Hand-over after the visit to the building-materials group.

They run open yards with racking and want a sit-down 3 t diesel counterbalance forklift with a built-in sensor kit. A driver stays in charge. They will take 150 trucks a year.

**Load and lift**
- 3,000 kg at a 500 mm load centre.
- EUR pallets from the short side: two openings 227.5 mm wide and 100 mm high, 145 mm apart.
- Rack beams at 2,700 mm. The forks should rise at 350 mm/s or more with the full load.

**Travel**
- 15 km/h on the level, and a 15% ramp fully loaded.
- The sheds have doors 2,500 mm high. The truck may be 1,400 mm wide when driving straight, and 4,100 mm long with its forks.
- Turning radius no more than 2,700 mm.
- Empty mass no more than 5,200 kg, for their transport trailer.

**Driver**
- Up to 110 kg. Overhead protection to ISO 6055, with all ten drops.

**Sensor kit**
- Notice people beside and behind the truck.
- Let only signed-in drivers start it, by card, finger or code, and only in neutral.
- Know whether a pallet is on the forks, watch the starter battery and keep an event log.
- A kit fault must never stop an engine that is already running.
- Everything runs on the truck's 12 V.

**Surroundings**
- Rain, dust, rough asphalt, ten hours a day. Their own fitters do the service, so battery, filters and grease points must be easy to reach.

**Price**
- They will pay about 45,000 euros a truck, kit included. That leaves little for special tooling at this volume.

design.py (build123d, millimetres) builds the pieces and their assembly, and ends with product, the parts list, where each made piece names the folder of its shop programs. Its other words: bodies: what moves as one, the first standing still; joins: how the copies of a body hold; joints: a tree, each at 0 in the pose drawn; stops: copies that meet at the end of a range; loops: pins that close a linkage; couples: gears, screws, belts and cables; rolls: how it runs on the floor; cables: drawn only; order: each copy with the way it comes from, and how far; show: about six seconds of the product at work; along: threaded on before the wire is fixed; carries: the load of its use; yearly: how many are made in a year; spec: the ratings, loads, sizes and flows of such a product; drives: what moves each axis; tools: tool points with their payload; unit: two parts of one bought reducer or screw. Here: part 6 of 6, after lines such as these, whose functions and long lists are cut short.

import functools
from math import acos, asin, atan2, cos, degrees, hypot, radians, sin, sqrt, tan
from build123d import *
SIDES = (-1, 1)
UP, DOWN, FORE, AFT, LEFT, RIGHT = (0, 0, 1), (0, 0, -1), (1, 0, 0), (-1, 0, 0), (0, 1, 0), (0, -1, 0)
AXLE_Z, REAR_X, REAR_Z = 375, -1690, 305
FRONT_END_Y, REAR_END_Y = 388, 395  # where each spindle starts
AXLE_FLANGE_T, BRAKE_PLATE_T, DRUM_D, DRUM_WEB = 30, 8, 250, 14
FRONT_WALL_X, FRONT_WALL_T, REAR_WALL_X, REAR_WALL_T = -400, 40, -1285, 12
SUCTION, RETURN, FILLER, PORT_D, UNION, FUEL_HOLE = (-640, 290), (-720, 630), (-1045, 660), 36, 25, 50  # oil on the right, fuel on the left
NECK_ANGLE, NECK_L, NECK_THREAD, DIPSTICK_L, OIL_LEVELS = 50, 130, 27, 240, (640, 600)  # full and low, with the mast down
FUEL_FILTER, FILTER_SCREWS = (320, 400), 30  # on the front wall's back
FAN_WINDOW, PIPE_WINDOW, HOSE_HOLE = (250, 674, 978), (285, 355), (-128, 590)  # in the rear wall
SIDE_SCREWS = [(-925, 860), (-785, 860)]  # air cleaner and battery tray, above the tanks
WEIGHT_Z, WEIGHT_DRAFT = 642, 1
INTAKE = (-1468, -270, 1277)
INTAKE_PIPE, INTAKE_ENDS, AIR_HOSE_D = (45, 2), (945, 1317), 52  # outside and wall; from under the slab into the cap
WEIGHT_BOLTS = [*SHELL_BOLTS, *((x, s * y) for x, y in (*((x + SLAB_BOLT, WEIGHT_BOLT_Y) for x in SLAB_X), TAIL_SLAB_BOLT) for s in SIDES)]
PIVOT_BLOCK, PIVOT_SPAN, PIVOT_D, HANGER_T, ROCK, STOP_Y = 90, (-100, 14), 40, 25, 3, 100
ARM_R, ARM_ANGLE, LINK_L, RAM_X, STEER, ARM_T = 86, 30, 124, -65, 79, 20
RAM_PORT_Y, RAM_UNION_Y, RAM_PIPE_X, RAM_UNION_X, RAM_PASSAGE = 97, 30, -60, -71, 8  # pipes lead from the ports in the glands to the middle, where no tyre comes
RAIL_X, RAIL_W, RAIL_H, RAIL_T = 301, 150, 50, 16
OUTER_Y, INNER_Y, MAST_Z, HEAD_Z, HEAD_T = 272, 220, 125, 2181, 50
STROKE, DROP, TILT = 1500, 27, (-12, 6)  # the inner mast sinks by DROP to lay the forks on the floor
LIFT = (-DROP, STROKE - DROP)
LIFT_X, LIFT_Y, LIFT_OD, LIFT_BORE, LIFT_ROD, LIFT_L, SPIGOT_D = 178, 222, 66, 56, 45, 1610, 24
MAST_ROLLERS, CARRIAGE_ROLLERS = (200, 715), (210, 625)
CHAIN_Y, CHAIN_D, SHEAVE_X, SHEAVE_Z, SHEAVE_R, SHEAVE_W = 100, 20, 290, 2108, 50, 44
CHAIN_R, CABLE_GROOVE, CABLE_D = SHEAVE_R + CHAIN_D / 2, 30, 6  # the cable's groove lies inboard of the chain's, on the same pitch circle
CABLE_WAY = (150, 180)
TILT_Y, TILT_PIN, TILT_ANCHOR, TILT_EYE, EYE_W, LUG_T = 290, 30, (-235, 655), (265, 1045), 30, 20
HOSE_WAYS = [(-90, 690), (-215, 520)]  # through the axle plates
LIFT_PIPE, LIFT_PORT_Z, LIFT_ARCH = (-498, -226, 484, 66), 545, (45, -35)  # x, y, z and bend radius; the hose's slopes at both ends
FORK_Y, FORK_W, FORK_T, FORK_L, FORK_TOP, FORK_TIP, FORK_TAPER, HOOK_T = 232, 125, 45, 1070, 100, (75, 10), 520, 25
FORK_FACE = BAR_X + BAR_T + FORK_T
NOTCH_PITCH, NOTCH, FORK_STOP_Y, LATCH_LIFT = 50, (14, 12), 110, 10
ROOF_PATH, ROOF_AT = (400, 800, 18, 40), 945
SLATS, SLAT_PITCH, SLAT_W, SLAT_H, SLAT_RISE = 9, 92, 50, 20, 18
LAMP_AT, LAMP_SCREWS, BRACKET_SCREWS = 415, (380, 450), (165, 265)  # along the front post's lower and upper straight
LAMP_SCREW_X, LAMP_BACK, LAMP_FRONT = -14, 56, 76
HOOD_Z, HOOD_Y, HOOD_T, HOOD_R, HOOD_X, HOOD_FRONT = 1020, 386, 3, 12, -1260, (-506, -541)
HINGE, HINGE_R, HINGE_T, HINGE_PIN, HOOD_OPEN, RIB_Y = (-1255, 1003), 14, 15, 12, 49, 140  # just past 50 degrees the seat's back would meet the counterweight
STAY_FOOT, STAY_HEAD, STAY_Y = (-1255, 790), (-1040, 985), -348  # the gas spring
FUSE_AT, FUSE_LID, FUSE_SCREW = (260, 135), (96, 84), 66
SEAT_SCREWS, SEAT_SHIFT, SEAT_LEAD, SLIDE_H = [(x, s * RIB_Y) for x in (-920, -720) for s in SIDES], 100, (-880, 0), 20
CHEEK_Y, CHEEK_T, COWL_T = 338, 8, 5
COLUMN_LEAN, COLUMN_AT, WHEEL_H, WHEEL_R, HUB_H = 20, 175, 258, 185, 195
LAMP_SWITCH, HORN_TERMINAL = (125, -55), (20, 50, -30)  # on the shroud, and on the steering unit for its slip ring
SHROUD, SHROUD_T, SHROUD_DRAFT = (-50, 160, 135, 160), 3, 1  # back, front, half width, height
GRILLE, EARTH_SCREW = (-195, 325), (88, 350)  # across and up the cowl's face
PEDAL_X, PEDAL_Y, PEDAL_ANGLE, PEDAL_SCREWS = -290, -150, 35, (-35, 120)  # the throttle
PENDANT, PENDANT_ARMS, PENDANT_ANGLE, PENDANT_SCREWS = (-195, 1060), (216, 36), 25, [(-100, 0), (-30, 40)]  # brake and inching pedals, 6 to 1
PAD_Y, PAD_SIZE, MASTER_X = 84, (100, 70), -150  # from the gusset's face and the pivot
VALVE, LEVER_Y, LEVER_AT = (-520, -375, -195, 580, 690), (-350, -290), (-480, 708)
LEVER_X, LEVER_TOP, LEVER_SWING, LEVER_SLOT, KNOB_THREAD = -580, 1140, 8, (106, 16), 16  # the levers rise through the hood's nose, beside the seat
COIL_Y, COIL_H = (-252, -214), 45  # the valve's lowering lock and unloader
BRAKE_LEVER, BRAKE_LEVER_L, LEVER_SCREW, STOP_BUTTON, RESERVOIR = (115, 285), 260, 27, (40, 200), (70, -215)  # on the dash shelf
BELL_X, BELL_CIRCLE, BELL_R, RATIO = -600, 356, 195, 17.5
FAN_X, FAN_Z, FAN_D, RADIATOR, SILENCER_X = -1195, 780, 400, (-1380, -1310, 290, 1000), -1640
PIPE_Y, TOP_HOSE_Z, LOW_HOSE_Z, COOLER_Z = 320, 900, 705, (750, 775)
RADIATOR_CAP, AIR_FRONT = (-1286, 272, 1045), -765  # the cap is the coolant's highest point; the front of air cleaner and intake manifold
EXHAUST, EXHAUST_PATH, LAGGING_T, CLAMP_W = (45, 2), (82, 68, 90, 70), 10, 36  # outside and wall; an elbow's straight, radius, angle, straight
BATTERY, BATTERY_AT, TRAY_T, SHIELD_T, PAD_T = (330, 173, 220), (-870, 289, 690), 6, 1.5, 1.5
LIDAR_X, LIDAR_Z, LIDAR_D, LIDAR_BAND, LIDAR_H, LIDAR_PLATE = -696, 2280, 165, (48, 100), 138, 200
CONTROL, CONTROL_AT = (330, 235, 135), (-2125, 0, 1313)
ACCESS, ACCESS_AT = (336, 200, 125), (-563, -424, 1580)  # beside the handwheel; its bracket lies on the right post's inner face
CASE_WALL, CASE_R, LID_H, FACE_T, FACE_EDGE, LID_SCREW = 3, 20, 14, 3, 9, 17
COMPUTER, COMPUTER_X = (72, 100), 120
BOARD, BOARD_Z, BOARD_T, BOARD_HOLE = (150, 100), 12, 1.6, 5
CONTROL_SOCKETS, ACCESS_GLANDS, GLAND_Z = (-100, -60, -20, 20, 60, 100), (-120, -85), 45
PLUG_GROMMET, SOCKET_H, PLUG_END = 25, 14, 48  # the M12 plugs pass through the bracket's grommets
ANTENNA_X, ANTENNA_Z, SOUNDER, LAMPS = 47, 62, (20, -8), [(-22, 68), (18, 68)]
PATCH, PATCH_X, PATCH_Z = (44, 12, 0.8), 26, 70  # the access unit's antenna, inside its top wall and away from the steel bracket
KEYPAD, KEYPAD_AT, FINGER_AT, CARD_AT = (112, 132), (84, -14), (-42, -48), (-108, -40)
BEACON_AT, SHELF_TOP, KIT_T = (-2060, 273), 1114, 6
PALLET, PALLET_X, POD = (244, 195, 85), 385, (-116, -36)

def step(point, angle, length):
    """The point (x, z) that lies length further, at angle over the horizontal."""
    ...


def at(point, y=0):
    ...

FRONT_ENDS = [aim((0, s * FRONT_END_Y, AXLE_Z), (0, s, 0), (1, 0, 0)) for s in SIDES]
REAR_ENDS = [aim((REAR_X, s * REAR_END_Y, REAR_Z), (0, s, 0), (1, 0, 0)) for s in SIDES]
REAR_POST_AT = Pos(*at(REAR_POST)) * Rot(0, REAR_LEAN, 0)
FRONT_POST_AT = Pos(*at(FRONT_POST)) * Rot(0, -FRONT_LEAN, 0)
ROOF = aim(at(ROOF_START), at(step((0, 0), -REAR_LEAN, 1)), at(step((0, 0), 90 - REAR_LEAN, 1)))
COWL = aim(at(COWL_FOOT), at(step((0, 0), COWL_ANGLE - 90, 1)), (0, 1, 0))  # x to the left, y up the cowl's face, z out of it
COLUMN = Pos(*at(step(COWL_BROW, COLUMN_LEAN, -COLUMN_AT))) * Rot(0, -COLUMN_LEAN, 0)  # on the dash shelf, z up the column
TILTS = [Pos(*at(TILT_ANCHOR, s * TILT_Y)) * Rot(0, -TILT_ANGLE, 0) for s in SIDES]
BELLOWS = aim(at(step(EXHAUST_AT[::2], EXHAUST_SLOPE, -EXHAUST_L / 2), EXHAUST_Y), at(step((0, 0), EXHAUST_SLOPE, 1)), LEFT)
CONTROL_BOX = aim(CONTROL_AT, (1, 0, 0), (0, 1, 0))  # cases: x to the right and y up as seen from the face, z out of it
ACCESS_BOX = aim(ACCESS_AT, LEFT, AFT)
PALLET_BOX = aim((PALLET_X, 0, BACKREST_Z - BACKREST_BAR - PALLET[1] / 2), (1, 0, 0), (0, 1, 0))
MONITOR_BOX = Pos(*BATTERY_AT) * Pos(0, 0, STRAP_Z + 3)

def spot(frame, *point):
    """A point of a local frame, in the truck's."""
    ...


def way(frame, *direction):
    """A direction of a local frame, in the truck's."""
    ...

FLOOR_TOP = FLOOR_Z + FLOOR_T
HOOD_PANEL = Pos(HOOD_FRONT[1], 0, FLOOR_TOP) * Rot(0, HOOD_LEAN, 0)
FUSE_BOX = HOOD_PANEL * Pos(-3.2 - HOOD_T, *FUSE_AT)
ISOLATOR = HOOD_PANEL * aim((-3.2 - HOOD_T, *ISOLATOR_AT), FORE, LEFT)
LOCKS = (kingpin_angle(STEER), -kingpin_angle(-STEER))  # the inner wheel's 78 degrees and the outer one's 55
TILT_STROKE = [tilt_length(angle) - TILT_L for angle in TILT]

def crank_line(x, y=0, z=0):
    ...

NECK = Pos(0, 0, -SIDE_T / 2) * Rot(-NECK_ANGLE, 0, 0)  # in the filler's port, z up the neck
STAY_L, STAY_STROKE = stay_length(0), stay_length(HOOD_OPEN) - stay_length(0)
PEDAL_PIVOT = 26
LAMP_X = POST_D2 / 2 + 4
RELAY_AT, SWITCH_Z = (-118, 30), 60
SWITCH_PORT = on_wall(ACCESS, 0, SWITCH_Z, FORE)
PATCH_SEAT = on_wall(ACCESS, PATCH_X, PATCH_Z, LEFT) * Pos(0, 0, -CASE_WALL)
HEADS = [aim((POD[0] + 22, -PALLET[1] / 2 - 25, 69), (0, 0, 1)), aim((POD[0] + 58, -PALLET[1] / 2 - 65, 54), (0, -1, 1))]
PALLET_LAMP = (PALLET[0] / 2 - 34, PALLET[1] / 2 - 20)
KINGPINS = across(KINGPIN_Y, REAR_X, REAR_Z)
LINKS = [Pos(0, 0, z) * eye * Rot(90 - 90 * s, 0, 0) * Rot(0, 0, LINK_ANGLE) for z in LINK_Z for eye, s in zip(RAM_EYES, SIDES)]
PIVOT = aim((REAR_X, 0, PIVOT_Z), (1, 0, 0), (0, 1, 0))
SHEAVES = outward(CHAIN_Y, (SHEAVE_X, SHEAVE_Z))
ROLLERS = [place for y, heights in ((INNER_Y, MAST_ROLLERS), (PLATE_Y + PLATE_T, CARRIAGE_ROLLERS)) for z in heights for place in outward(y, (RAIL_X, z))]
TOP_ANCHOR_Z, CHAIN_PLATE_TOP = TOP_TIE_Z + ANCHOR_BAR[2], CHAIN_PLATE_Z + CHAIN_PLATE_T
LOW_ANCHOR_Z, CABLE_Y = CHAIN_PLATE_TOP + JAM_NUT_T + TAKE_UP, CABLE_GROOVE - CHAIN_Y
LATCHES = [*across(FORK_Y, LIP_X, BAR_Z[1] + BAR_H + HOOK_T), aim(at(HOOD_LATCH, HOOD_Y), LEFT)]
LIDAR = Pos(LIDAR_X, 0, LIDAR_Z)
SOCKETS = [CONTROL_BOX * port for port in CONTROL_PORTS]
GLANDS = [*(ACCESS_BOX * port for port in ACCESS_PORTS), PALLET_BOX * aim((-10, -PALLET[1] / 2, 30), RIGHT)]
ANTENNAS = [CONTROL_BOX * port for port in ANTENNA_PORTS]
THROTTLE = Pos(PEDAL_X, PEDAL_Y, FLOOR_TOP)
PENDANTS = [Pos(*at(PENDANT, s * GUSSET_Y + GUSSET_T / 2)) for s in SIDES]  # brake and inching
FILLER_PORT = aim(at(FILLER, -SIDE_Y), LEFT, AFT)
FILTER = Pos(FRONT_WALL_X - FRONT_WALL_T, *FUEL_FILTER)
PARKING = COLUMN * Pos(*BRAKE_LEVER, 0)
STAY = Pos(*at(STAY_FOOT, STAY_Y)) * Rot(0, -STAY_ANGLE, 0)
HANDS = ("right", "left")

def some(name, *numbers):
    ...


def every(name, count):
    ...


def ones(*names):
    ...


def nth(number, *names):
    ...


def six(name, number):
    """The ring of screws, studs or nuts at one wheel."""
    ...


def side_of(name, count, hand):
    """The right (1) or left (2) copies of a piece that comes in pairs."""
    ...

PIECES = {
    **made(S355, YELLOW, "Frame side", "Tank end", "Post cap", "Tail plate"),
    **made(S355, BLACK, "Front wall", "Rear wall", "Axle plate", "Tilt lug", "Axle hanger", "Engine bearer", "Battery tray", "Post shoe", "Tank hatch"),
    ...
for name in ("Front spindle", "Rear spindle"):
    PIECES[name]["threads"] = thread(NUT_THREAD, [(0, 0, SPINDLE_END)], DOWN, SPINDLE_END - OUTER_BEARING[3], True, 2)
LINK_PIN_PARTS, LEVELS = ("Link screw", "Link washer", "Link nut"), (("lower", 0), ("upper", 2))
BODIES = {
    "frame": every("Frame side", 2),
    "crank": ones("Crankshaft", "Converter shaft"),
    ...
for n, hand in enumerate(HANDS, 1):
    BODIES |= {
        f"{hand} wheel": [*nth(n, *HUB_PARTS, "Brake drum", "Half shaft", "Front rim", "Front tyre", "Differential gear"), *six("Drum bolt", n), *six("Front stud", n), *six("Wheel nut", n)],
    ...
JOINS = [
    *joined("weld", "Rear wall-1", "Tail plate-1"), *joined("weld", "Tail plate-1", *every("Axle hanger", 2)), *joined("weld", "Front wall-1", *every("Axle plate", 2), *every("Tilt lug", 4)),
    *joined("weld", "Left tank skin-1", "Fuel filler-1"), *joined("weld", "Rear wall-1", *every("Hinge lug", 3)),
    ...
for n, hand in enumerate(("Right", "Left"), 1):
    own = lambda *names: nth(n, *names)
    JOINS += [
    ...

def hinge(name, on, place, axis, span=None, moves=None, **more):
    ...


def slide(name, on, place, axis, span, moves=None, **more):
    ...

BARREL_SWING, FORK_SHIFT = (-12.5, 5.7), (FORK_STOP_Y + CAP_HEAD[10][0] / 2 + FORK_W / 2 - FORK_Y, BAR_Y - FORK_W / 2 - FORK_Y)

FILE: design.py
JOINTS = [
    hinge("crank", "frame", crank_line(BELL_X), FORE),
    hinge("rock", "frame", PIVOT.position, FORE, (-ROCK, ROCK), "steer axle", holds_by="load"),
    slide("steer", "steer axle", (REAR_X + RAM_X, 0, REAR_Z), LEFT, (-STEER, STEER), "steering rod"),
    hinge("tilt", "frame", (0, 0, AXLE_Z), LEFT, TILT, "outer mast"),
    slide("lift", "outer mast", (RAIL_X, 0, MAST_Z), UP, LIFT, "inner mast"),
    slide("carriage", "inner mast", (RAIL_X, 0, CARRIAGE_ROLLERS[0]), UP, LIFT),
    hinge("handwheel", "frame", COLUMN.position, way(COLUMN, *UP)),
    hinge("hood", "frame", at(HINGE), RIGHT, (0, HOOD_OPEN), after={"hood latch": LATCH_LIFT, "seat": -SEAT_SHIFT}, holds_by=ones("Gas spring rod", "Gas spring tube")),
    slide("hood latch", "hood", LATCHES[2].position, LEFT, (0, LATCH_LIFT), holds_by="hand"),
    slide("seat", "hood", (SEAT_LEAD[0], 0, HOOD_Z + SLIDE_H), FORE, (-SEAT_SHIFT, 0), holds_by=ones("Seat slides", "Seat")),
    hinge("gas spring rod", "frame", STAY.position, RIGHT),
    slide("gas spring tube", "gas spring rod", STAY.position, way(STAY, *FORE), (0, STAY_STROKE)),
    hinge("lidar rotor", "frame", LIDAR.position, UP),
    *(hinge(f"{use} lever", "frame", at(LEVER_AT, y), LEFT, (-LEVER_SWING, LEVER_SWING), holds_by=["Control valve-1", f"Valve lever-{n}"])
      for n, use, y in zip((1, 2), ("tilt", "lift"), LEVER_Y)),
    hinge("throttle pedal", "frame", spot(THROTTLE, 0, 0, PEDAL_PIVOT), LEFT, (0, 30), holds_by="hand"),
    *(hinge(f"{use} pedal", "frame", place.position, RIGHT, (0, 30), holds_by="hand") for use, place in zip(("brake", "inching"), PENDANTS)),
    hinge("parking lever", "frame", spot(PARKING, 0, 0, PEDAL_PIVOT), LEFT, (-45, 0), holds_by=ones("Lever base", "Parking lever")),
    *(hinge(f"roller {n}", "inner mast" if n <= 4 else "carriage", place.position, LEFT) for n, place in enumerate(ROLLERS, 1)),
]
LOOPS = [{"between": ["gas spring tube", "hood"], "at": at(STAY_HEAD, STAY_Y), "axis": LEFT}]
for k, (hand, s) in enumerate(zip(HANDS, SIDES)):
    JOINTS += [
        hinge(f"{hand} wheel", "frame", FRONT_ENDS[k].position, LEFT),
        hinge(f"{hand} kingpin", "steer axle", KINGPINS[k].position, UP, sorted((-s * LOCKS[0], s * LOCKS[1])), f"{hand} knuckle"),
        hinge(f"{hand} rear wheel", f"{hand} knuckle", REAR_ENDS[k].position, LEFT),
        *(hinge(f"{hand} {level} link", "steering rod", LINKS[k + j].position, UP) for level, j in LEVELS),
        hinge(f"{hand} tilt barrel", "frame", TILTS[k].position, LEFT, BARREL_SWING),
        slide(f"{hand} tilt rod", f"{hand} tilt barrel", TILTS[k].position, way(TILTS[k], *FORE), TILT_STROKE),
        hinge(f"{hand} sheave", "inner mast", SHEAVES[k].position, LEFT),
        slide(f"{hand} fork", "carriage", LATCHES[k].position, (0, s, 0), FORK_SHIFT, after={f"{hand} latch": LATCH_LIFT}, holds_by=[f"Latch pin-{k + 1}", "Upper bar-1"]),
        slide(f"{hand} latch", f"{hand} fork", LATCHES[k].position, UP, (0, LATCH_LIFT), holds_by="hand"),
    ]
    LOOPS += [*({"between": [f"{hand} {level} link", f"{hand} knuckle"], "at": spot(LINKS[k + j], 0, LINK_L, 0), "axis": UP} for level, j in LEVELS),
              {"between": [f"{hand} tilt rod", "outer mast"], "at": at(TILT_EYE, s * TILT_Y), "axis": LEFT}]


def put(names, direction=None, travel=0, *further):
    """One step: where the copies come from and how far; further: more moves, each (direction, travel)."""
    names = [names] if isinstance(names, str) else names
    if further:
        return {"put": names, "path": [[c * far for c in heading] for heading, far in ((direction, travel), *further)]}
    return {"put": names} | ({"from": list(direction), "travel": travel} if direction else {})


def group(name, *steps):
    return {"group": name, "steps": list(steps)}


def from_sides(name, count, travel, sign=1):
    """The right copies from the right and the left ones from the left, or with sign -1 from inside."""
    return [put(side_of(name, count, n), (0, sign * s, 0), travel) for n, s in enumerate(SIDES, 1)]


def turned_round(direction):
    return tuple(-c for c in direction)


def hub_steps(n, out):
    """Hub number n gets its studs, inner bearing and seal on the bench."""
    inward, studs = turned_round(out), six("Front stud", n) if n <= 2 else six("Rear stud", n - 2)
    return [put(f"Hub-{n}"), put(studs, inward, 170), put(nth(n, "Inner cone", "Inner cup"), inward, 80), put(f"Hub seal-{n}", inward, 50)]


def case_steps(box, name, first, port, fittings, nuts):
    """Sockets or glands and the board go into a case; first: the number of its first board screw."""
    out = way(box, *UP)
    return [put(f"{name} case-1"), put(fittings, way(port, *UP), 40), put(some("Gland nut", *nuts), way(port, *DOWN), 12, (out, 150)),
            put("Node board-1" if name == "Pallet" else f"{name} board-1", out, 150), put(some("Board screw", *range(first, first + 4)), out, 150)]


def lid_steps(box, name, first):
    out = way(box, *UP)
    return [put(f"{name} gasket-1", out, 60), put(f"@{name.lower()} front", out, 60), put(some("Lid screw", *range(first, first + 4)), out, 60)]


OUTWARD = [(n, (0, s, 0)) for n, s in enumerate(SIDES, 1)]
COLUMN_UP, POST_UP = way(COLUMN, *UP), way(FRONT_POST_AT, *UP)
ORDER = [
    # Frame
    put("Rear wall-1"), put("Tail plate-1", AFT, 100), put(every("Axle hanger", 2), DOWN, 100), put("Frame side-1", RIGHT, 200), put("Front wall-1", LEFT, 900), put("Engine bearer-1", DOWN, 100),

    put("Frame side-2", LEFT, 200), put(every("Axle plate", 2), FORE, 100), put(some("Tilt lug", 1, 2), FORE, 600), put(some("Tilt lug", 3, 4), FORE, 600),
    put("Return pipe-1", RIGHT, 200), *from_sides("Tank end", 2, 200), put(every("Post cap", 2), UP, 100), *from_sides("Tank top", 2, 200), put("Right tank skin-1", RIGHT, 300), put("Left tank skin-1", LEFT, 300),
    put("Fuel filler-1", LEFT, 100), put(every("Hinge lug", 3), FORE, 1500),
    put(every("Cowl cheek", 2), FORE, 600), *from_sides("Mudguard", 2, 400), put(every("Post shoe", 2), UP, 600),

    # Steer axle
    *(group(f"knuckle {n}", put(f"Knuckle-{n}"), put(f"Steering arm-{n}", AFT, 100), put(f"Rear spindle-{n}", out, 100), put(f"Needle bearing-{n}", DOWN, 60), put(f"Needle bearing-{n + 2}", UP, 60))
      for n, out in OUTWARD),
    *(group(f"link {n}", put(f"Steering link-{n}"), put(some("Link bush", n, n + 4), UP, 40)) for n in range(1, 5)),
    *(group(f"hub {n + k}", *hub_steps(n + k, out)) for n, out in OUTWARD for k in (0, 2)),
    group("steer axle",
          put("Beam plate-1"), put("Beam web-1", UP, 50), put(every("Lock stop", 2), FORE, 100), put("Beam plate-2", UP, 50), put("Pivot block-1", UP, 50), put("Pivot bush-1", AFT, 100), put("Pivot bush-2", FORE, 120),
          put(ones("Steering cylinder", "Steering rod"), AFT, 200), put(every("Cylinder screw", 4), FORE, 120),
          *(put(f"@knuckle {n}", out, 200) for n, out in OUTWARD), put([*every("Thrust bearing", 2), *every("Kingpin seal", 2)], FORE, 150), put(every("Kingpin", 2), UP, 300), put(every("Kingpin lock", 4), FORE, 80),
          *(put(f"@link {n}", AFT, 150) for n in range(1, 5)), put(every("Link screw", 4), UP, 200), put(every("Link washer", 4), DOWN, 100), put(every("Link nut", 4), DOWN, 100),
          put(some("Grease nipple", 1, 2, 6, 7, 8, 9), UP, 200), put("Grease nipple-3", LEFT, 50),
          *(one for n, out in OUTWARD for one in (put(f"@hub {n + 2}", out, 200), put(nth(n + 2, "Outer cone", "Outer cup"), out, 80), put(f"Lock nut-{n + 2}", out, 50),
                                                  put(f"Grease cap-{n}", out, 80)))),
    put("@steer axle", DOWN, 400), put("Pivot pin-1", AFT, 250), put(every("Pivot lock", 2), RIGHT, 100),

    # Drive
    put([*ones("Transaxle", "Converter shaft"), *every("Differential gear", 2)], DOWN, 600), put(every("Axle shim", 2), DOWN, 600),
    *(one for n, out in OUTWARD for one in (
        put(f"Axle tube-{n}", out, 500), put(six("Axle screw", n), out, 500), put(f"Mast bush-{n}", out, 450), put(side_of("Spindle dowel", 4, n), out, 300),
        put(f"Drum brake-{n}", out, 300), put(f"Front spindle-{n}", out, 300), put(some("Spindle screw", *range(10 * n - 9, 10 * n + 1)), out, 300))),
    *(group(f"hub and drum {n}", put(f"@hub {n}"), put(f"Brake drum-{n}", turned_round(out), 150)) for n, out in OUTWARD),
    *(one for n, out in OUTWARD for one in (
        put(f"@hub and drum {n}", out, 300), put(nth(n, "Outer cone", "Outer cup"), out, 200), put(f"Lock nut-{n}", out, 200), put(f"Half shaft-{n}", out, 700), put(six("Drum bolt", n), out, 200))),
    *from_sides("Hatch gasket", 2, 40, -1), *from_sides("Tank hatch", 2, 40, -1), *(put(six("Hatch bolt", n), turned_round(out), 40) for n, out in OUTWARD),
    *from_sides("Drain plug", 2, 40, -1), put("Fuel filter-1", AFT, 20, (DOWN, 400)), put(every("Filter bolt", 2), AFT, 130, (UP, 900)),
    put(every("Engine mount", 2), UP, 1100), put(every("Mount bolt", 2), DOWN, 100),
    group("power unit", put(ones("Engine", "Crankshaft")), {"put": ["Manifold jacket-1"], "in_place": "tied"}, put("Gear pump-1", FORE, 20, (RIGHT, 200)), put(every("Pump screw", 2), FORE, 170, (RIGHT, 300))),
    put("@power unit", AFT, 22, (UP, 1200)), put(every("Bell bolt", 2), FORE, 40, (UP, 1200)), put(some("Bell bolt", 3, 4), FORE, 40, (DOWN, 300)),
    put(some("Mount bolt", 3, 4), UP, 35, (FORE, 100), (DOWN, 400)),
    put("Lower fan shroud-1", DOWN, 900), put("Upper fan shroud-1", FORE, 32, (UP, 700)), put(every("Fan shroud bolt", 4), FORE, 130, (UP, 700)),
    put("Radiator-1", AFT, 700), put(every("Tail bolt", 2), DOWN, 60),
    *(group(f"elbow {n}", put(f"Exhaust elbow-{n}"), {"put": [f"Exhaust lagging-{n}"], "in_place": "tied"}, put(f"Exhaust clamp-{n}", RIGHT, 40)) for n in (1, 2)),
    put("@elbow 1", LEFT, CLAMP_W / 2, (UP, 500)), put("Exhaust bellows-1", way(BELLOWS, *DOWN), 180, (UP, 500)), put("@elbow 2", way(BELLOWS, *DOWN), 60, (UP, 500)),

    # Covers, tanks and engine bay
    put(ones("Oil breather", "Fuel vent"), UP, 100),
    *(one for (n, out), hand in zip(OUTWARD, ("Right", "Left")) for one in (
        group(f"cover {n}", put(f"{hand} side cover-1"), put(side_of("Cover boss", 6, n), turned_round(out), 200)), put(f"@cover {n}", out, 250))),
    *from_sides("Cover screw", 6, 50, -1), put(ones("Tank union", "Return filter", "Filler neck"), LEFT, 40), put([*some("Tank union", 2, 3), "Tank plug-1"], RIGHT, 40),
    put("Dipstick-1", way(FILLER_PORT * NECK, *UP), DIPSTICK_L + 10, (UP, 500)),
    put("Air cleaner-1", UP, 500), put(some("Wall screw", 1, 2), LEFT, 25, (DOWN, 60), (FORE, 300), (UP, 500)),
    put("Battery tray-1", RIGHT, 12, (UP, 700)), put(some("Wall screw", 3, 4), RIGHT, 60, (UP, 500)), put("Heat shield-1", UP, 700),
    put("Battery-1", UP, 700), group("strap", put("Battery strap-1"), put("Strap pad-1", DOWN, 250)), put("@strap", UP, 700), put(every("Strap screw", 2), UP, 700),
    group("monitor", put("Monitor case-1"), put("Node board-2", DOWN, 50), put(some("Board screw", 13, 14, 15, 16), DOWN, 50)), put("@monitor", UP, 400), put(every("Monitor screw", 2), UP, 400),
    put("Front slab-1", UP, 700), put("Rear slab-1", UP, 700), put("Rear slab-2", UP, 700), put("Tail slab-1", UP, 700), put("Counterweight-1", UP, 900), put(every("Eye plug", 2), UP, 100),
    put(every("Weight bolt", len(WEIGHT_BOLTS)), DOWN, 70), group("intake", put("Intake cap-1"), put("Intake pipe-1", DOWN, 100)), put("@intake", UP, 400),
    put("Silencer-1", RIGHT, CLAMP_W / 2, (UP, 95), (AFT, 800)), put(some("Tail bolt", 3, 4), DOWN, 60),

    # Mast
    group("outer mast",
          put("Cylinder shelf-1"), put("Right outer rail-1", FORE, 100), put("Left outer rail-1", FORE, 100), put(every("Mast foot", 2), AFT, 100), put("Middle tie-1", AFT, 400),
          put("Top tie-1", AFT, 400), put(every("Rest post", 2), UP, 100), *from_sides("Tilt pad", 2, 100), *from_sides("Tilt bracket", 2, 100), put(every("Cap sleeve", 4), AFT, 100)),
    group("inner mast",
          put("Inner tie-1"), put(every("Inner rail", 2), FORE, 100), put("Mast head-1", UP, 100), put(every("Sheave lug", 4), DOWN, 100),
          *from_sides("Roller stub", 4, 100), *from_sides("Roller shim", 4, 100), *(put([*side_of("Roller hub", 4, n), *side_of("Roller", 4, n)], out, 100) for n, out in OUTWARD),
          *(one for n, out in OUTWARD for one in (
              group(f"sheave {n}", put(f"Sheave-{n}"), put(nth(n, "Sheave inner ring", "Sheave outer ring"), out, 60), put(f"Sheave spacer-{n}", turned_round(out), 40)),
              put(f"@sheave {n}", FORE, 200), put(side_of("Sheave shim", 4, n), FORE, 200), put(f"Sheave pin-{n}", turned_round(out), 88, (FORE, 200)))),
          put(every("Sheave lock", 4), FORE, 100)),
    *(group(f"low anchor {n}", put(f"Chain anchor-{n + 2}"), put(f"Anchor lock nut-{n + 2}", DOWN, 100)) for n, _ in OUTWARD),
    group("carriage",
          put("Chain plate-1"), *from_sides("Roller plate", 2, 100), put(every("Bar rib", 2), FORE, 100), put(ones("Lower bar", "Upper bar"), FORE, 100), put(every("Fork stop", 2), UP, 50),
          *(put(some(name, n + 4, n + 6), out, 400) for name in ("Roller stub", "Roller shim") for n, out in OUTWARD),
          *(put([*some("Roller hub", n + 4, n + 6), *some("Roller", n + 4, n + 6)], out, 400) for n, out in OUTWARD),
          put("@low anchor 1", UP, 500), put("@low anchor 2", UP, 500), put(some("Anchor nut", 3, 4), DOWN, 300), put("Gland-4", UP, 500)),
    group("anchor bar", put("Anchor bar-1"), put(every("Chain anchor", 2), UP, 120), *(put(every(name, 2), DOWN, 100) for name in ("Anchor nut", "Anchor lock nut")), put("Cable tensioner-1", DOWN, 100)),
    group("mast",
          put("@outer mast"), put([*every("Lift barrel", 2), *every("Lift rod", 2)], UP, 1800), put(every("Spigot lock", 2), AFT, 200), put("@inner mast", UP, 2200), put(some("Spigot lock", 3, 4), AFT, 200),
          put("@anchor bar", FORE, 300), put(every("Anchor screw", 4), FORE, 300), put("@carriage", DOWN, 700)),
    *(group(f"tilt cylinder {n}", put(nth(n, "Tilt barrel", "Tilt rod")), put(side_of("Eye bush", 4, n), out, 80), put(f"Grease nipple-{n + 9}", way(TILTS[0], *AFT), 30),
            put(f"Angled nipple-{n}", way(TILTS[0], *FORE), 30)) for n, out in OUTWARD),
    *(put(f"@tilt cylinder {n}", way(TILTS[0], *FORE), 700) for n, _ in OUTWARD), *from_sides("Anchor pin", 2, 400), put(every("Anchor lock", 4), UP, 100),
    *(group(f"cap {n}", put(f"Mast cap-{n}"), put(f"Grease nipple-{n + 3}", AFT, 30)) for n, _ in OUTWARD),
    put("@mast", FORE, 500), *(put(f"@cap {n}", AFT, 90, (DOWN, 400)) for n, _ in OUTWARD), *(put(some("Cap screw", 2 * n - 1, 2 * n), AFT, 190, (out, 500)) for n, out in OUTWARD),
    *from_sides("Eye pin", 2, 120), put(every("Eye lock", 2), UP, 60),
    *from_sides("Fork", 2, 350), put([*every("Latch", 2), *every("Latch pin", 2)], UP, 100),
    group("backrest", put("Backrest bar-1"), put(every("Backrest post", 2), DOWN, 50), *from_sides("Backrest end", 2, 50), *from_sides("Post sleeve", 8, 150)),
    put("@backrest", UP, 500, (FORE, 300)), *from_sides("Side plate", 4, 200), *from_sides("Side bolt", 8, 200),

    # Driver's place
    group("floor", put("Floor plate-1"), put(ones("Pedal base", "Pedal"), UP, 100), put(every("Pedal screw", 2), DOWN, 30)),
    put("@floor", UP, 2, (AFT, 65), (UP, 800)), put(every("Floor screw", 4), UP, 100),
    put(["Control valve-1", *every("Valve lever", 2)], DOWN, 1100), put(every("Valve screw", 2), AFT, 110, (DOWN, 700)),
    group("nose", put("Hood nose-1"), put("Hood beam-1", AFT, 200), put("Hood bar-1", AFT, 200), put("Striker-1", AFT, 200), put("Hood front-1", FORE, 200), put("Fuse box-1", way(HOOD_PANEL, *AFT), 45, (DOWN, 500)),
          put("Isolator-1", way(HOOD_PANEL, *AFT), 100, (DOWN, 500)), put([*every("Fuse box screw", 2), *every("Isolator screw", 2)], way(HOOD_PANEL, *FORE), 200)),
    put("@nose", UP, 1500), *from_sides("Hood side screw", 4, 300), put(every("Lever knob", 2), UP, 50),
    group("hood", put("Hood-1"), put([*every("Hood rib", 2), "Spring lug-1"], DOWN, 150), put("Hood brace-1", DOWN, 150), put("Hood grommet-1", UP, 30), put("Latch boss-1", RIGHT, 20, (DOWN, 100)),
          put(ones("Seat slides", "Seat"), UP, 100), put(every("Seat bolt", 4), DOWN, 150), put(ones("Gas spring rod", "Gas spring tube"), DOWN, 150), put("Hinge screw-4", LEFT, 40, (DOWN, 300))),
    put("@hood", UP, 1500), put(nth(3, "Latch", "Latch pin"), LEFT, 300),
    *(put(f"Hinge screw-{n}", inward, 40, (FORE, 90), (DOWN, 1100)) for n, inward in ((1, LEFT), (2, RIGHT), (3, LEFT))),  # the hood is held open for these
    group("shroud", put("Column shroud-1"), put("Key switch-1", COLUMN_UP, 80), put("Key switch nut-1", turned_round(COLUMN_UP), 200), put(ones("Instruments", "Lamp switch"), COLUMN_UP, 80)),
    group("cowl",
          put("Cowl-1"), put(every("Cowl gusset", 2), DOWN, 500), put(ones("Steering unit", "Steering shaft"), turned_round(COLUMN_UP), 260, (DOWN, 400)),
          *(put(ones(f"{use} unit", f"{use} pedal"), LEFT, 1, (DOWN, 500)) for use in ("Brake", "Inching")), put(every("Pedal bolt", 4), RIGHT, 25, (DOWN, 500)),
          put(ones("Cowl grommet", "Reservoir", "Stop button"), COLUMN_UP, 100), put("Stop button nut-1", turned_round(COLUMN_UP), 500),
          put(every("Column screw", 4), COLUMN_UP, 300), put("@shroud", COLUMN_UP, 300),
          put(every("Shroud screw", 4), COLUMN_UP, 300), put("Handwheel-1", COLUMN_UP, 80), put("Handwheel nut-1", COLUMN_UP, 80), put("Horn button-1", COLUMN_UP, 80),
          put("Horn grille-1", way(COWL, *DOWN), 60), put("Horn-1", way(COWL, *DOWN), 60), put([*every("Horn screw", 2), "Earth screw-1"], way(COWL, *UP), 60),
          put(ones("Lever base", "Parking lever"), COLUMN_UP, 60), put(every("Lever screw", 2), COLUMN_UP, 60), put(every("Lever nut", 2), turned_round(COLUMN_UP), 30)),
    put("@cowl", UP, 1500), *from_sides("Cowl cover", 2, 50), *from_sides("Cowl screw", 6, 100), *from_sides("Trim screw", 2, 100),
    *(put(side_of("Cowl nut", 6, n), turned_round(out), 30, (DOWN, 150), (AFT, 170), (out, 600)) for n, out in OUTWARD),

    # Guard, with the lidar and the access unit
    group("access front", put("Access lid-1"), put("Access face-1", way(ACCESS_BOX, *UP), 30), put(ones("Keypad", "Fingerprint reader"), way(ACCESS_BOX, *UP), 50), put("Card reader-1", way(ACCESS_BOX, *DOWN), 50)),
    group("access unit", *case_steps(ACCESS_BOX, "Access", 5, GLANDS[0], every("Gland", 2), (7, 8)), put("Key relay-1", way(ACCESS_BOX, *UP), 150), put("Relay screw-1", way(ACCESS_BOX, *UP), 150),
          put("Power switch-1", way(ACCESS_BOX * SWITCH_PORT, *UP), 60), put("Access antenna-1", way(ACCESS_BOX * PATCH_SEAT, *DOWN), 20, (way(ACCESS_BOX, *UP), 150)), *lid_steps(ACCESS_BOX, "Access", 5)),
    group("guard",
          put("Roof bar-1"), put(every("Roof slat", SLATS), way(ROOF, *UP), 100), put("Roof bar-2", FORE, 100), *from_sides("Rear post", 2, 100), *from_sides("Roof rail", 2, 200), *from_sides("Guard corner", 2, 200),
          *from_sides("Front post", 2, 200), put(every("Post foot", 2), DOWN, 100), put(every("Post sole", 2), DOWN, 100), *from_sides("Grab handle", 2, 200), put("Lidar post-1", UP, 100),
          put("Lidar plate-1", UP, 100), put(every("Post plug", 2), way(REAR_POST_AT, *UP), 100)),
    put("@guard", UP, 1600), *from_sides("Foot screw", 4, 100, -1),
    *(put(some("Sole screw", 2 * n - 1, 2 * n), POST_UP, 120, (out, 300)) for n, out in OUTWARD),
    put(ones("Lidar base", "Lidar window", "Lidar cap", "Lidar rotor"), UP, 200), put(every("Lidar screw", 4), DOWN, 20, (FORE, 400)),
    *(one for n, out in OUTWARD for one in (put(nth(n, "Lamp body", "Lamp lens"), out, 200), put(some("Lamp screw", 2 * n - 1, 2 * n), out, 200))),
    put("Access bracket-1", LEFT, 60), put(every("Access screw", 2), LEFT, 100), put("@access unit", LEFT, 150),
    *(put(some(name, 5, 6, 7, 8), way(ACCESS_BOX, *UP), 150) for name in ("Kit washer", "Lug screw")),

    # Control box and pallet sensor
    group("control front", put("Control lid-1"), put("Control face-1", FORE, 30), put(ones("Sounder", "Red lamp", "Green lamp"), FORE, 50)),
    group("control box", *case_steps(CONTROL_BOX, "Control", 1, SOCKETS[0], ["Lidar socket-1", *every("Panel socket", 5)], range(1, 7)), put("Computer-1", FORE, 150), put(every("Computer screw", 4), FORE, 150),
          put([*every("Antenna socket", 2), *every("Antenna", 2)], way(ANTENNAS[0], *UP), 50), put(every("Antenna nut", 2), way(ANTENNAS[0], *DOWN), 20, (FORE, 150)),
          *lid_steps(CONTROL_BOX, "Control", 1)),
    group("control stand", put("Control bracket-1"), put(every("Bracket grommet", 6), UP, 30), put("@control box", FORE, 200), *(put(some(name, 1, 2, 3, 4), FORE, 200) for name in ("Kit washer", "Lug screw")), put(ones("Beacon base", "Beacon lens"), UP, 400),
          put(every("Beacon screw", 2), DOWN, 150), put(["Lidar plug-1", *every("Cable plug", 5)], DOWN, 200)),
    put("@control stand", AFT, 300), put(every("Bracket bolt", 2), at(step((0, 0), 180 - WEIGHT_DRAFT, 1)), 300),
    group("pallet front", put("Pallet lid-1"), put("Red lamp-2", FORE, 50)),
    group("pallet case", *case_steps(PALLET_BOX, "Pallet", 9, GLANDS[2], "Gland-3", (9,)), *(put(f"Ranging head-{n}", way(PALLET_BOX * head, *UP), 60) for n, head in enumerate(HEADS, 1))),
    put("@pallet case", FORE, 300), put(every("Pallet washer", 2), DOWN, 20, (FORE, 300)), put(every("Pallet screw", 2), DOWN, 20, (FORE, 300)), *lid_steps(PALLET_BOX, "Pallet", 9),

    # Wheels
    *(one for n, out in OUTWARD for k, end in ((0, "Front"), (2, "Rear")) for one in (
        group(f"wheel {n + k}", put(f"{end} rim-{n}"), put(f"{end} tyre-{n}", out, 300)), put(f"@wheel {n + k}", out, 400), put(six("Wheel nut", n + k), out, 150))),
]


def route(d, finish, *corners):
    """A cable or hose along straight runs with rounded corners. A body's name among the corners holds for those after it."""
    body, held = "frame", []
    for corner in corners:
        if isinstance(corner, str):
            body = corner
        else:
            held.append((body, Vector(corner)))
    through = []
    for k, ((near, a), (far, b)) in enumerate(zip(held, held[1:])):
        heading, ease = (b - a).normalized(), min(5 * d, 0.48 * (b - a).length)
        ends = ((near, a + heading * ease * (k > 0)), (far, b - heading * ease * (k < len(held) - 2)))
        through += [[on, [round(v, 1) for v in point], [round(v, 3) for v in heading]] for on, point in ends]
    return {"d": d, "finish": finish, "through": through}


def over_sheave(y):
    return [["inner mast", at(step((SHEAVE_X, SHEAVE_Z), angle, CHAIN_R), y), at(step((0, 0), angle - 90, 1))] for angle in (180, 135, 90, 45, 0)]


def inside(frame, *points):
    return [spot(frame, *point) for point in points]


def down_the_cowl(y, z):
    """From under the dash shelf through the floor's notch, to height z under the floor."""
    return [(-130, y, 985), (-14, y, 835), (-14, y, z)]


def past_gusset(beside, y, z):
    """From beside a gusset, under its edge and through the floor's notch, to height z."""
    return [(-125, beside, 945), (-90, beside, 885), (-70, y, 860), (-14, y, 800), (-14, y, z)]


def from_control_box(number, y):
    """From a plug through the bracket's grommet and the counterweight, and round the radiator to the rear wall at y."""
    x, height = CONTROL_SOCKETS[number], 930 + 7 * number
    return [spot(SOCKETS[number], 0, 0, SOCKET_H), (CONTROL_AT[0] + GLAND_Z, x, height), (-1425, x, height), (-1410, y, height), (-1340, y, height)]


def up_the_post(s, offset):
    """From under the floor over the mudguard to the foot of a front post."""
    x, y = offset - 290, s * (CHEEK_Y - 6)
    return [(-330, s * 305, 475), (x, y, 530), (x, y, 728), (x + 55, y - 4 * s, 742), (x + 55, y, 772), (x + 55, s * 400, 772), spot(FRONT_POST_AT, offset, s * 424, 50)]


def to_access_unit(gland):
    x, offset = ACCESS_GLANDS[gland], 9 * gland
    return [*up_the_post(-1, offset), spot(FRONT_POST_AT, offset, -424, 560), *inside(ACCESS_BOX, (x, -160, GLAND_Z), (x, -70, GLAND_Z))]


def from_fuse_box(y):
    return [spot(FUSE_BOX, -30, y - FUSE_AT[0], -50), (-584, y, 700)]


def to_brake(s, x, z, behind=0):
    through, height = HOSE_WAYS[1][0] - behind, HOSE_WAYS[1][1] + 10
    return [(through, s * 115, 575 + behind), (through, s * 165, height), (through, s * 245, height - 10), (x - 30, s * 335, z + 25), (x, s * (FRONT_END_Y - BRAKE_PLATE_T), z)]


def lift_line():
    """A steel pipe from the valve through the front wall, and a hose that arches from its end to the right cylinder, with slack for the whole tilt."""
    (x, y, z, radius), (rise, fall) = LIFT_PIPE, LIFT_ARCH
    start = (FRONT_WALL_X - 5, z)
    end = step(start, rise / 2, 2 * radius * sin(radians(rise / 2)))
    heading = lambda angle: at(step((0, 0), angle, 1))
    steel = [["frame", at(point, y), heading(angle)] for point, angle in (((x, VALVE[3]), -90), ((x, z + radius), -90), ((x + radius, z), 0), (start, 0), (end, rise))]
    return [{"d": 22, "finish": "steel", "through": steel}, {"d": 28, "finish": HOSE, "through": [steel[-1], ["outer mast", (LIFT_X - LIFT_OD / 2, -LIFT_Y, LIFT_PORT_Z), heading(fall)]]}]


def over_the_battery(z, to):
    """Along the left frame side, high above the exhaust, to a place on the fuse box's back."""
    return [(-1060, HOOD_Y - 8, z), (-690, HOOD_Y - 8, z), spot(FUSE_BOX, -105, *to), spot(FUSE_BOX, -55, *to)]


HOSE, WIRE, RED = "black rubber", "black plastic", "red plastic"
MINUS, PLUS = (Vector(BATTERY_AT) + (s * 125, -55, BATTERY[2] + 11) for s in SIDES)
RIGHT_BAY = [(-1240, -326, 945), (-1180, -255, 950), (-1125, -215, 790), (-1010, -225, 745), (-900, -310, 780), (-640, -335, 780), (-560, -360, 560), (-520, -290, 470)]
PALLET_CABLE = route(CABLE_D, WIRE, *from_control_box(1, -326), *RIGHT_BAY, (-450, -262, 458), (-350, -252, 457), (-200, -235, 500), (-200, -166, 505), (-110, -166, 535), (55, -166, 520), "outer mast", (CABLE_WAY[0], -CABLE_WAY[1], 700),
                     (CABLE_WAY[0], -CABLE_WAY[1], 1740), (SHEAVE_X - CHAIN_R, CABLE_Y, 1840), (SHEAVE_X - CHAIN_R, CABLE_Y, TOP_ANCHOR_Z + 10))
PALLET_CABLE["through"] += over_sheave(CABLE_Y) + route(
    CABLE_D, WIRE, "carriage", (SHEAVE_X + CHAIN_R, CABLE_Y, 580), (SHEAVE_X + CHAIN_R, CABLE_Y, 255), (290, -50, 255), (290, -30, 480), (365, -10, 530),
    *inside(PALLET_BOX, (-10, -180, 30), (-10, -60, 30), (-10, -20, 20)))["through"]

# Supply: one 12 V rail, from the 100 Ah battery by way of the isolator, and from the 50 A alternator; the engine block is the return. The kit's boards are built for 12 V only
#   starter, 200 A: battery leads of 35 mm2. Fuse box, 60 A: a short lead of 10 mm2 from the isolator.
#   key circuit, 10 A: fuse box, dash harness, key switch, stop button, back to the fuse box. It feeds the stop solenoid by the engine harness, and through the seat
#     switch's relay the shift valve and the control valve's two coils (1.5 A each). With key off, stop button or an empty seat the truck is in neutral, the lowering
#     lock is shut, and the unloader leaves no pressure for lift and tilt.
#   start line, 0.3 A: the key's start contact, the direction switch's neutral contact, the access unit's relay and the starter relay's coil, in series. The engine
#     cranks only in neutral with a driver signed in, and no failure of the kit can stop it once it runs.
#   horn, 3 A: fuse box, dash harness, horn, the column's slip ring, the lead in its shaft, horn button, and back by the shaft to the dash's earth screw.
#   headlamps, 1.3 A each: fuse box, dash harness, lamp switch, back to the fuse box's two lamp terminals, and a two-core lead to each lamp.
#   instruments 0.3 A: dash harness. Seat switch, throttle and inching senders: fuse box and engine harness.
#   control box, 5 A fuse, with a third core from the key switch, which has a 1 A fuse of its own in the fuse box: the key turns its board on, and after key off the board stores its log and turns itself off. It feeds the
#     computer (0.7 A), the lidar and its motor (0.9 A), access unit (0.5 A), pallet sensor (0.1 A), battery monitor, beacon (0.5 A), and the sounder with the two
#     lamps (0.25 A), each through a resettable fuse of its own. Each board makes its own 3.3 V. The monitor's plus lead has a 1 A fuse at the pole.
# Data: the lidar's two Ethernet pairs run from its socket in the case straight to the computer; only its supply comes from the board. The other units share an RS-485 pair.
# Oil: the pump gives 75 l/min at up to 175 bar to the valve, which serves the steering unit first, and then the lift and tilt cylinders. The steering unit's own relief opens at 100 bar.
#   The engine's timing gears drive the pump by a spline, which is left undrawn
# Hoses and leads have their end fittings, and run in conduit that is tied to the frame every 300; fittings and ties are left undrawn
CABLES = [
    # lift chains
    *({"d": CHAIN_D, "finish": "blackened steel", "through": [["outer mast", (SHEAVE_X - CHAIN_R, s * CHAIN_Y, TOP_ANCHOR_Z + 22), UP], *over_sheave(s * CHAIN_Y),
                                                              ["carriage", (SHEAVE_X + CHAIN_R, s * CHAIN_Y, LOW_ANCHOR_Z + 22), DOWN]]} for s in SIDES),
    # suction, pressure and return
    route(45, HOSE, (SUCTION[0] - UNION, -360, SUCTION[1]), (-820, -345, SUCTION[1]), (-975, -220, 320), (-975, -220, 458)),
    route(28, HOSE, (-950, -220, 555), (-870, -235, 570), (-700, -250, 620), (VALVE[0], -250, 620)),
    route(32, HOSE, (VALVE[0], -322, 615), (-600, -326, 620), (RETURN[0] + UNION, -328, RETURN[1])),
    # converter oil to the cooler and back, under the fan
    *(route(16, HOSE, (x, 113, AXLE_Z + 113), (x, 250 + k, 575), (-1195 - k, 250 + k, 540), (-1195 - k, -362, 520), (-1195 - k, -362, z), (-1245, -PIPE_Y + 2, z), (RADIATOR[1], -PIPE_Y, z))
      for x, k, z in zip((-560, -535), (0, 20), COOLER_Z[::-1])),
    # lift and tilt; the lift hose is SAE 100R17 DN 19, for 210 bar and bends of 120
    *lift_line(),
    route(22, HOSE, "outer mast", *((LIFT_X, s * (LIFT_Y - LIFT_OD / 2), LIFT_PORT_Z) for s in SIDES)),
    *(route(12, HOSE, (-490, y - TILT_Y, VALVE[3]), (-490, y - TILT_Y, 492), (-320, y - TILT_Y, 492), "right tilt barrel", *inside(TILTS[0], (20, y, -64), (110, y, -62))) for y in (-7, 7)),
    *(route(12, HOSE, "right tilt barrel", spot(TILTS[0], x, 20, -62), "frame", *(spot(TILTS[0], x, TILT_Y + s * 170, -62) for s in SIDES), "left tilt barrel", spot(TILTS[1], x, -20, -62)) for x in (125, 145)),
    # steering: to the unit and back, and to both ends of the cylinder
    *(route(12, HOSE, *inside(COLUMN, (45, y, -95), (110, y, -110)), *down_the_cowl(y, 660), (x, y, 660), (x, VALVE[2], 650)) for y, x in ((-36, -485), (-12, -505))),
    *(route(12, HOSE, *inside(COLUMN, (45, y, -95), (110, y, -110)), *down_the_cowl(y, 655), (-560 - 8 * s, y, 680), (-640 - 8 * s, -278 + 8 * s, 730), (-1160, -284 + 8 * s, 655),
            *((x, HOSE_HOLE[0] + 8 * s, z) for x, z in ((-1215, HOSE_HOLE[1]), (-1320, HOSE_HOLE[1]), (-1400, 618), (-1890, 618))),
            (-1910, s * RAM_UNION_Y, 560), "steer axle", (-1910, s * RAM_UNION_Y, REAR_Z), (REAR_X + RAM_X + RAM_UNION_X, s * RAM_UNION_Y, REAR_Z)) for y, s in ((12, -1), (36, 1))),
    # brake fluid, brake pipes and parking cables
    route(10, HOSE, *inside(COLUMN, (*RESERVOIR, -60), (*RESERVOIR, -90)), *inside(PENDANTS[0], (MASTER_X + 12, -60, PENDANT_ARMS[1]), (MASTER_X + 12, 4, PENDANT_ARMS[1]))),
    *(route(5, "steel", *inside(PENDANTS[0], (8 * s - 125, 21, PENDANT_ARMS[1] - 17), (8 * s - 125, 21, -45), (-90, 4 * s - 22, -55)), *past_gusset(4 * s - 118, 4 * s - 78, 590), *to_brake(s, 0, AXLE_Z + 100)) for s in SIDES),
    *(route(6, WIRE, *inside(PARKING, (0, 3 * s, 0), (0, 3 * s, -70)), *past_gusset(270 + 4 * s, 82 + 4 * s, 600), *to_brake(s, -105, AXLE_Z, 12)) for s in SIDES),
    # fuel, coolant and air
    route(10, HOSE, (SUCTION[0], 360, SUCTION[1] + UNION), (SUCTION[0], 345, FUEL_FILTER[1]), spot(FILTER, -90, 25, 0)),
    route(10, HOSE, spot(FILTER, -90, -25, 0), (-620, 295, FUEL_FILTER[1]), (-630, 290, 615), (-630, -150, 640), (-850, -150, 650)),
    route(8, HOSE, (-850, -175, 680), (-610, -175, 660), (-610, 360, RETURN[1]), (RETURN[0] + UNION, 360, RETURN[1])),
    route(30, HOSE, (-1070, 88, 885), (-1085, 160, 890), (-1140, PIPE_Y, TOP_HOSE_Z), (RADIATOR[1], PIPE_Y, TOP_HOSE_Z)),
    route(30, HOSE, (-1100, -100, 746), (-1100, -PIPE_Y, 742), (-1240, -PIPE_Y, LOW_HOSE_Z), (RADIATOR[1], -PIPE_Y, LOW_HOSE_Z)),
    route(AIR_HOSE_D, HOSE, (SIDE_SCREWS[0][0] - 70, -292, 940), (-1100, -292, 930), (-1250, -PIPE_Y, 870), (-1425, -PIPE_Y, 850), (*INTAKE[:2], 865), (*INTAKE[:2], INTAKE_ENDS[0])),
    route(AIR_HOSE_D, HOSE, (AIR_FRONT, -292, 940), (-675, -292, 940), (-675, -135, 840), (AIR_FRONT, -135, 840)),
    # battery, isolator, starter, alternator and fuse box
    route(12, RED, PLUS + (9, 0, 0), (-645, 230, 925), (-630, 155, 905), spot(ISOLATOR, 15, 8, -40)),
    route(12, RED, spot(ISOLATOR, -15, 8, -40), (-625, 125, 900), (-615, 215, 560), (-700, 200, 520), (-700, 190, 447)),
    route(12, WIRE, MINUS + (0, 0, 7), (-995, 225, 950), (-1000, 140, 950), (-1000, 84, 915)),
    route(8, RED, spot(ISOLATOR, 0, -14, -40), (-605, 142, 875), (-625, 235, 870), spot(FUSE_BOX, -55, -20, -20)),
    route(6, RED, (-990, 190, 600), (-940, 200, 610), (-880, 290, 630), (-600, 300, 630), *from_fuse_box(300)[::-1]),
    # engine harness, valve coils, senders and seat switch
    route(8, WIRE, *from_fuse_box(222), (-600, 190, 640), (-640, -130, 680), (-850, -130, 680)),
    route(6, WIRE, *from_fuse_box(212), (-560, 100, 650), (-300, 60, 650), (-270, 60, AXLE_Z + 180)),
    *(route(5, WIRE, from_fuse_box(247 + k)[0], (-584, 247 + k, 722), (-560 - k, 200, 722), (-560 - k, y, 722), (LEVER_AT[0] - 18, y, 722)) for y, k in zip(COIL_Y, (6, 0))),
    route(5, WIRE, (PEDAL_X + 65, PEDAL_Y + 12, FLOOR_TOP), (PEDAL_X + 65, PEDAL_Y + 12, 700), (-330, -90, 675), (-600, -90, 690), (-700, -160, 690), (-850, -160, 690)),
    route(5, WIRE, *inside(PENDANTS[1], (-65, 36, 30), (-65, 65, 25)), *past_gusset(165, 48, 620), (-235, 48, 620), (-235, 48, AXLE_Z + 180)),
    route(5, WIRE, "hood", (*SEAT_LEAD, HOOD_Z + 8), (*SEAT_LEAD, 975), (-980, 120, 975), (-1040, 240, 1000), (-1200, 250, 1003), "frame", (-1240, 335, 970), (-1140, 368, 955), *over_the_battery(923, (35, 20))),
    # dash: instruments, key switch, lamp switch, stop button, horn with its button, earth and headlamps
    route(12, WIRE, *from_fuse_box(236), (-560, 100, 675), *down_the_cowl(60, 675)[::-1], *inside(COLUMN, (100, 66, -90), (100, 66, 125))),
    route(6, WIRE, *inside(COLUMN, (100, 20, 125), (100, 20, 70), (80, -85, 70), (80, -85, 115))),
    route(4, WIRE, *inside(COLUMN, (115, 20, 125), (115, 20, 95), (*LAMP_SWITCH, 95), (*LAMP_SWITCH, SHROUD[3] - 17))),
    route(5, WIRE, *inside(COLUMN, (*STOP_BUTTON, -45), (*STOP_BUTTON, -90)), *past_gusset(STOP_BUTTON[1], 71, 690), (-545, 110, 690), *from_fuse_box(229)[::-1]),
    route(4, WIRE, *inside(COLUMN, (100, 79, 125), (100, 79, -90)), (-135, 79, 922), (-135, GRILLE[0], 922), spot(COWL, *GRILLE, -85), spot(COWL, *GRILLE, -50)),
    route(3, WIRE, *inside(COWL, (GRILLE[0] + 12, GRILLE[1], -50), (GRILLE[0] + 12, GRILLE[1], -80)), (-141, GRILLE[0] + 12, 916), (-141, 85, 916),
          *inside(COLUMN, (90, 85, -95), (HORN_TERMINAL[0], 80, HORN_TERMINAL[2]), HORN_TERMINAL)),
    route(3, WIRE, "handwheel", *inside(COLUMN, (0, 0, HORN_TERMINAL[2]), (0, 0, HUB_H + 40))),
    route(3, WIRE, *inside(COLUMN, (111, 70, 125), (111, 70, -45)), *inside(COWL, (*EARTH_SCREW, -40), (*EARTH_SCREW, -12))),

    *(route(5, WIRE, *from_fuse_box(288 + 4 * s), *([(-610, 270, 600), (-620, -270, 600)] if s < 0 else []), (-560, s * 295, 490), *up_the_post(s, 16),
            *inside(FRONT_POST_AT, (LAMP_X + 2, s * 424, 90), (LAMP_X + 2, s * 520, 130), (LAMP_X + 2, s * 520, LAMP_AT - 130), (LAMP_BACK + 10, s * 530, LAMP_AT - 52))) for s in SIDES),
    # start line through the access unit's relay
    route(8, WIRE, *from_fuse_box(274), (-625, 255, 590), (-630, -260, 588), (-560, -285, 475), *to_access_unit(0), spot(ACCESS_BOX, RELAY_AT[0], RELAY_AT[1] - 42, 30)),
    # control box: supply, lidar, access unit, pallet sensor, battery monitor and beacon
    route(7, WIRE, *from_control_box(3, 338), (-1200, 345, 945), *over_the_battery(915, (35, 0))),
    route(6, WIRE, *from_control_box(0, -340), (-1297, -362, 945), (-1297, -362, 1295), spot(REAR_POST_AT, 0, -424, 60), spot(REAR_POST_AT, 0, -424, ROOF_AT - 15), (-1139, -46, 2195),
          (LIDAR_X, -46, 2165), (LIDAR_X, -46, LIDAR_Z)),
    route(6, WIRE, *from_control_box(2, -316), *((x, y + 10, z) for x, y, z in RIGHT_BAY), *to_access_unit(1), spot(ACCESS_BOX, -60, -42, 22)),
    PALLET_CABLE,
    route(5, WIRE, *from_control_box(4, 325), (-1240, 320, 958), (-1050, 260, 955), *inside(MONITOR_BOX, (-60, -75, 30), (0, -75, 10), (0, -28, 8), (10, -19, 10))),
    route(5, WIRE, spot(SOCKETS[5], 0, 0, SOCKET_H), (CONTROL_AT[0] + GLAND_Z, CONTROL_SOCKETS[5], 1070), (*BEACON_AT, 1070), (*BEACON_AT, SHELF_TOP)),
    *(route(3, colour, *inside(MONITOR_BOX, (*pin, 10), (x, -4, 5), (x, -24, 8), (x, -50, 8)), end - (2 * x, 0, 0), end - (0.6 * x, 0, 0))
      for colour, x, pin, end in ((RED, 15, (21.5, 11), PLUS), (WIRE, -15, (24, 2), MINUS))),
    # leads inside the cases
    *(route(5, WIRE, *inside(CONTROL_BOX, (x / 2, -45, 22), (x / 2, -62, 22), (x, -85, GLAND_Z)), spot(socket_at, 0, 0, -8)) for x, socket_at in zip(CONTROL_SOCKETS, SOCKETS)),
    route(4, WIRE, *inside(CONTROL_BOX, (50, 42, 22), (50, 42, 50), (COMPUTER_X - 12, -40, 55), (COMPUTER_X - 12, -40, BOARD_Z + 15))),
    route(5, WIRE, spot(SOCKETS[0], 0, 0, -8), *inside(CONTROL_BOX, (CONTROL_SOCKETS[0], -80, GLAND_Z + 12), (-60, -60, 75), (COMPUTER_X + 10, -40, 75), (COMPUTER_X + 10, -40, BOARD_Z + 15))),
    *(route(3, WIRE, *inside(CONTROL_BOX, (x, 42, 22), (x, 42, 60), (u, v, 80), (u, v, CONTROL[2] - depth))) for x, (u, v), depth in ((-20, LAMPS[0], 20), (0, LAMPS[1], 20), (20, SOUNDER, 22))),
    *(route(3, WIRE, *inside(CONTROL_BOX, (s * 55, 30, 16), (s * 55, 30, ANTENNA_Z), (s * ANTENNA_X, 70, ANTENNA_Z), (s * ANTENNA_X, CONTROL[1] / 2 - 12, ANTENNA_Z))) for s in SIDES),
    *(route(3, WIRE, *inside(ACCESS_BOX, (x, 42, 22), (x, 42, 60), (u, v, 75), (u, v, ACCESS[2] - depth))) for x, (u, v), depth in ((40, KEYPAD_AT, 12), (0, FINGER_AT, 18), (-30, CARD_AT, FACE_T + 6))),
    route(3, WIRE, *inside(ACCESS_BOX, (-60, 42, 22), (-60, 42, 60), (RELAY_AT[0], 5, 65), (RELAY_AT[0], 5, BOARD_Z + 28))),
    route(3, WIRE, *inside(ACCESS_BOX, (60, -42, 22), (60, -42, SWITCH_Z), (120, 0, SWITCH_Z), (ACCESS[0] / 2 - 17, 0, SWITCH_Z))),
    route(1.4, WIRE, *inside(ACCESS_BOX, (PATCH_X, 11, 16), (PATCH_X, 11, PATCH_Z)), spot(ACCESS_BOX * PATCH_SEAT, 0, 0, -PATCH[2])),
    route(3, WIRE, "carriage", *inside(PALLET_BOX, (20, 18, 20), (20, 18, 45), (*PALLET_LAMP, 45), (*PALLET_LAMP, PALLET[2] - 20))),
    *(route(3, WIRE, "carriage", *inside(PALLET_BOX, (-25, 5 * k, 20), (-25, 5 * k, 35), (-62 + 8 * k, -70, 32), (-62 + 8 * k, -110, 28)), spot(PALLET_BOX * head, 0, 0, -38), spot(PALLET_BOX * head, 0, 0, -26))
      for k, head in enumerate(HEADS)),
]

product = {
    "name": "3 t counterbalance forklift with sensor kit",
    "yearly": 150,
    "pieces": PIECES,
    "bodies": BODIES,
    "joins": JOINS,
    "joints": JOINTS,
    "loops": LOOPS,
    "couples": [
        {"follows": "crank", "drive": "right wheel", "ratio": RATIO, "between": ones("Converter shaft", "Differential gear"), "unit": True},
        {"follows": "left wheel", "drive": "crank", "ratio": 1 / RATIO, "between": ["Differential gear-2", "Converter shaft-1"], "unit": True},
        {"follows": "carriage", "drive": "lift", "ratio": 1, "cable": True},
    ],
    "stops": [*({"joint": "rock", "at": s * ROCK, "between": ["Beam plate-2", "Axle hanger-1"]} for s in SIDES), {"joint": "lift", "at": LIFT[0], "between": ["Mast head-1", "Rest post-1"]},
              {"joint": "hood", "at": 0, "between": ones("Hood", "Hood bar")}, *({"joint": "steer", "at": s * STEER, "between": ones("Steering rod", "Steering cylinder")} for s in SIDES)],
    "drives": [
        {"joint": "right wheel", "by": ones("Engine", "Crankshaft"), "rated": 2750, "peak": 7000, "speed": 760},
        {"joint": "steer", "by": ones("Steering cylinder", "Steering rod"), "rated": 21000, "peak": 35000, "speed": 55},
        # two 80/35 pulling at 160 and 175 bar, 365 from the axle
        {"joint": "tilt", "by": ones("Tilt barrel", "Tilt rod"), "rated": 47500, "peak": 52000, "speed": 5, "brake": True},
        # two of 56 bore at 160 and 175 bar
        {"joint": "lift", "by": ones("Lift barrel", "Lift rod"), "rated": 78800, "peak": 86000, "speed": 220, "brake": True},
        {"joint": "lidar rotor", "by": ones("Lidar base", "Lidar rotor"), "rated": 0.02, "peak": 0.05, "speed": 7200},
    ],
    "tools": [{"on": "Fork-1", "at": [FORK_FACE + 500, 0, FORK_TOP], "payload_kg": 3000}],
    "rolls": {"along": FORE, "wheels": [[f"{hand} {wheel}", f"{tyre_name}-{n}"] for wheel, tyre_name in (("wheel", "Front tyre"), ("rear wheel", "Rear tyre")) for n, hand in enumerate(HANDS, 1)]},
    "cables": CABLES,
    "order": ORDER,
    "show": [
        {"move": {"roll": 900, "lift": -15, "lidar rotor": 720}, "seconds": 1.2},
        {"move": {"lift": 120, "tilt": -8, "lift lever": -8}, "seconds": 0.8},
        {"move": {"lift": LIFT[1], "lidar rotor": 2160}, "seconds": 1.8},
        {"move": {"tilt": 4, "lift lever": 0, "tilt lever": 8}, "seconds": 0.7},
        {"move": {"lift": 100, "tilt": -4, "tilt lever": 0, "lidar rotor": 3600}, "seconds": 1.4},
        {"move": {"roll": 0, "steer": 60, "handwheel": 611, "lidar rotor": 4320}, "seconds": 1.2},
    ],
    "carries": [{"on": every("Fork", 2), "newtons": 29400}, {"on": ["Seat-1"], "newtons": 1100}],
    "spec": {"grams": 4300000, "volts": 12},
}
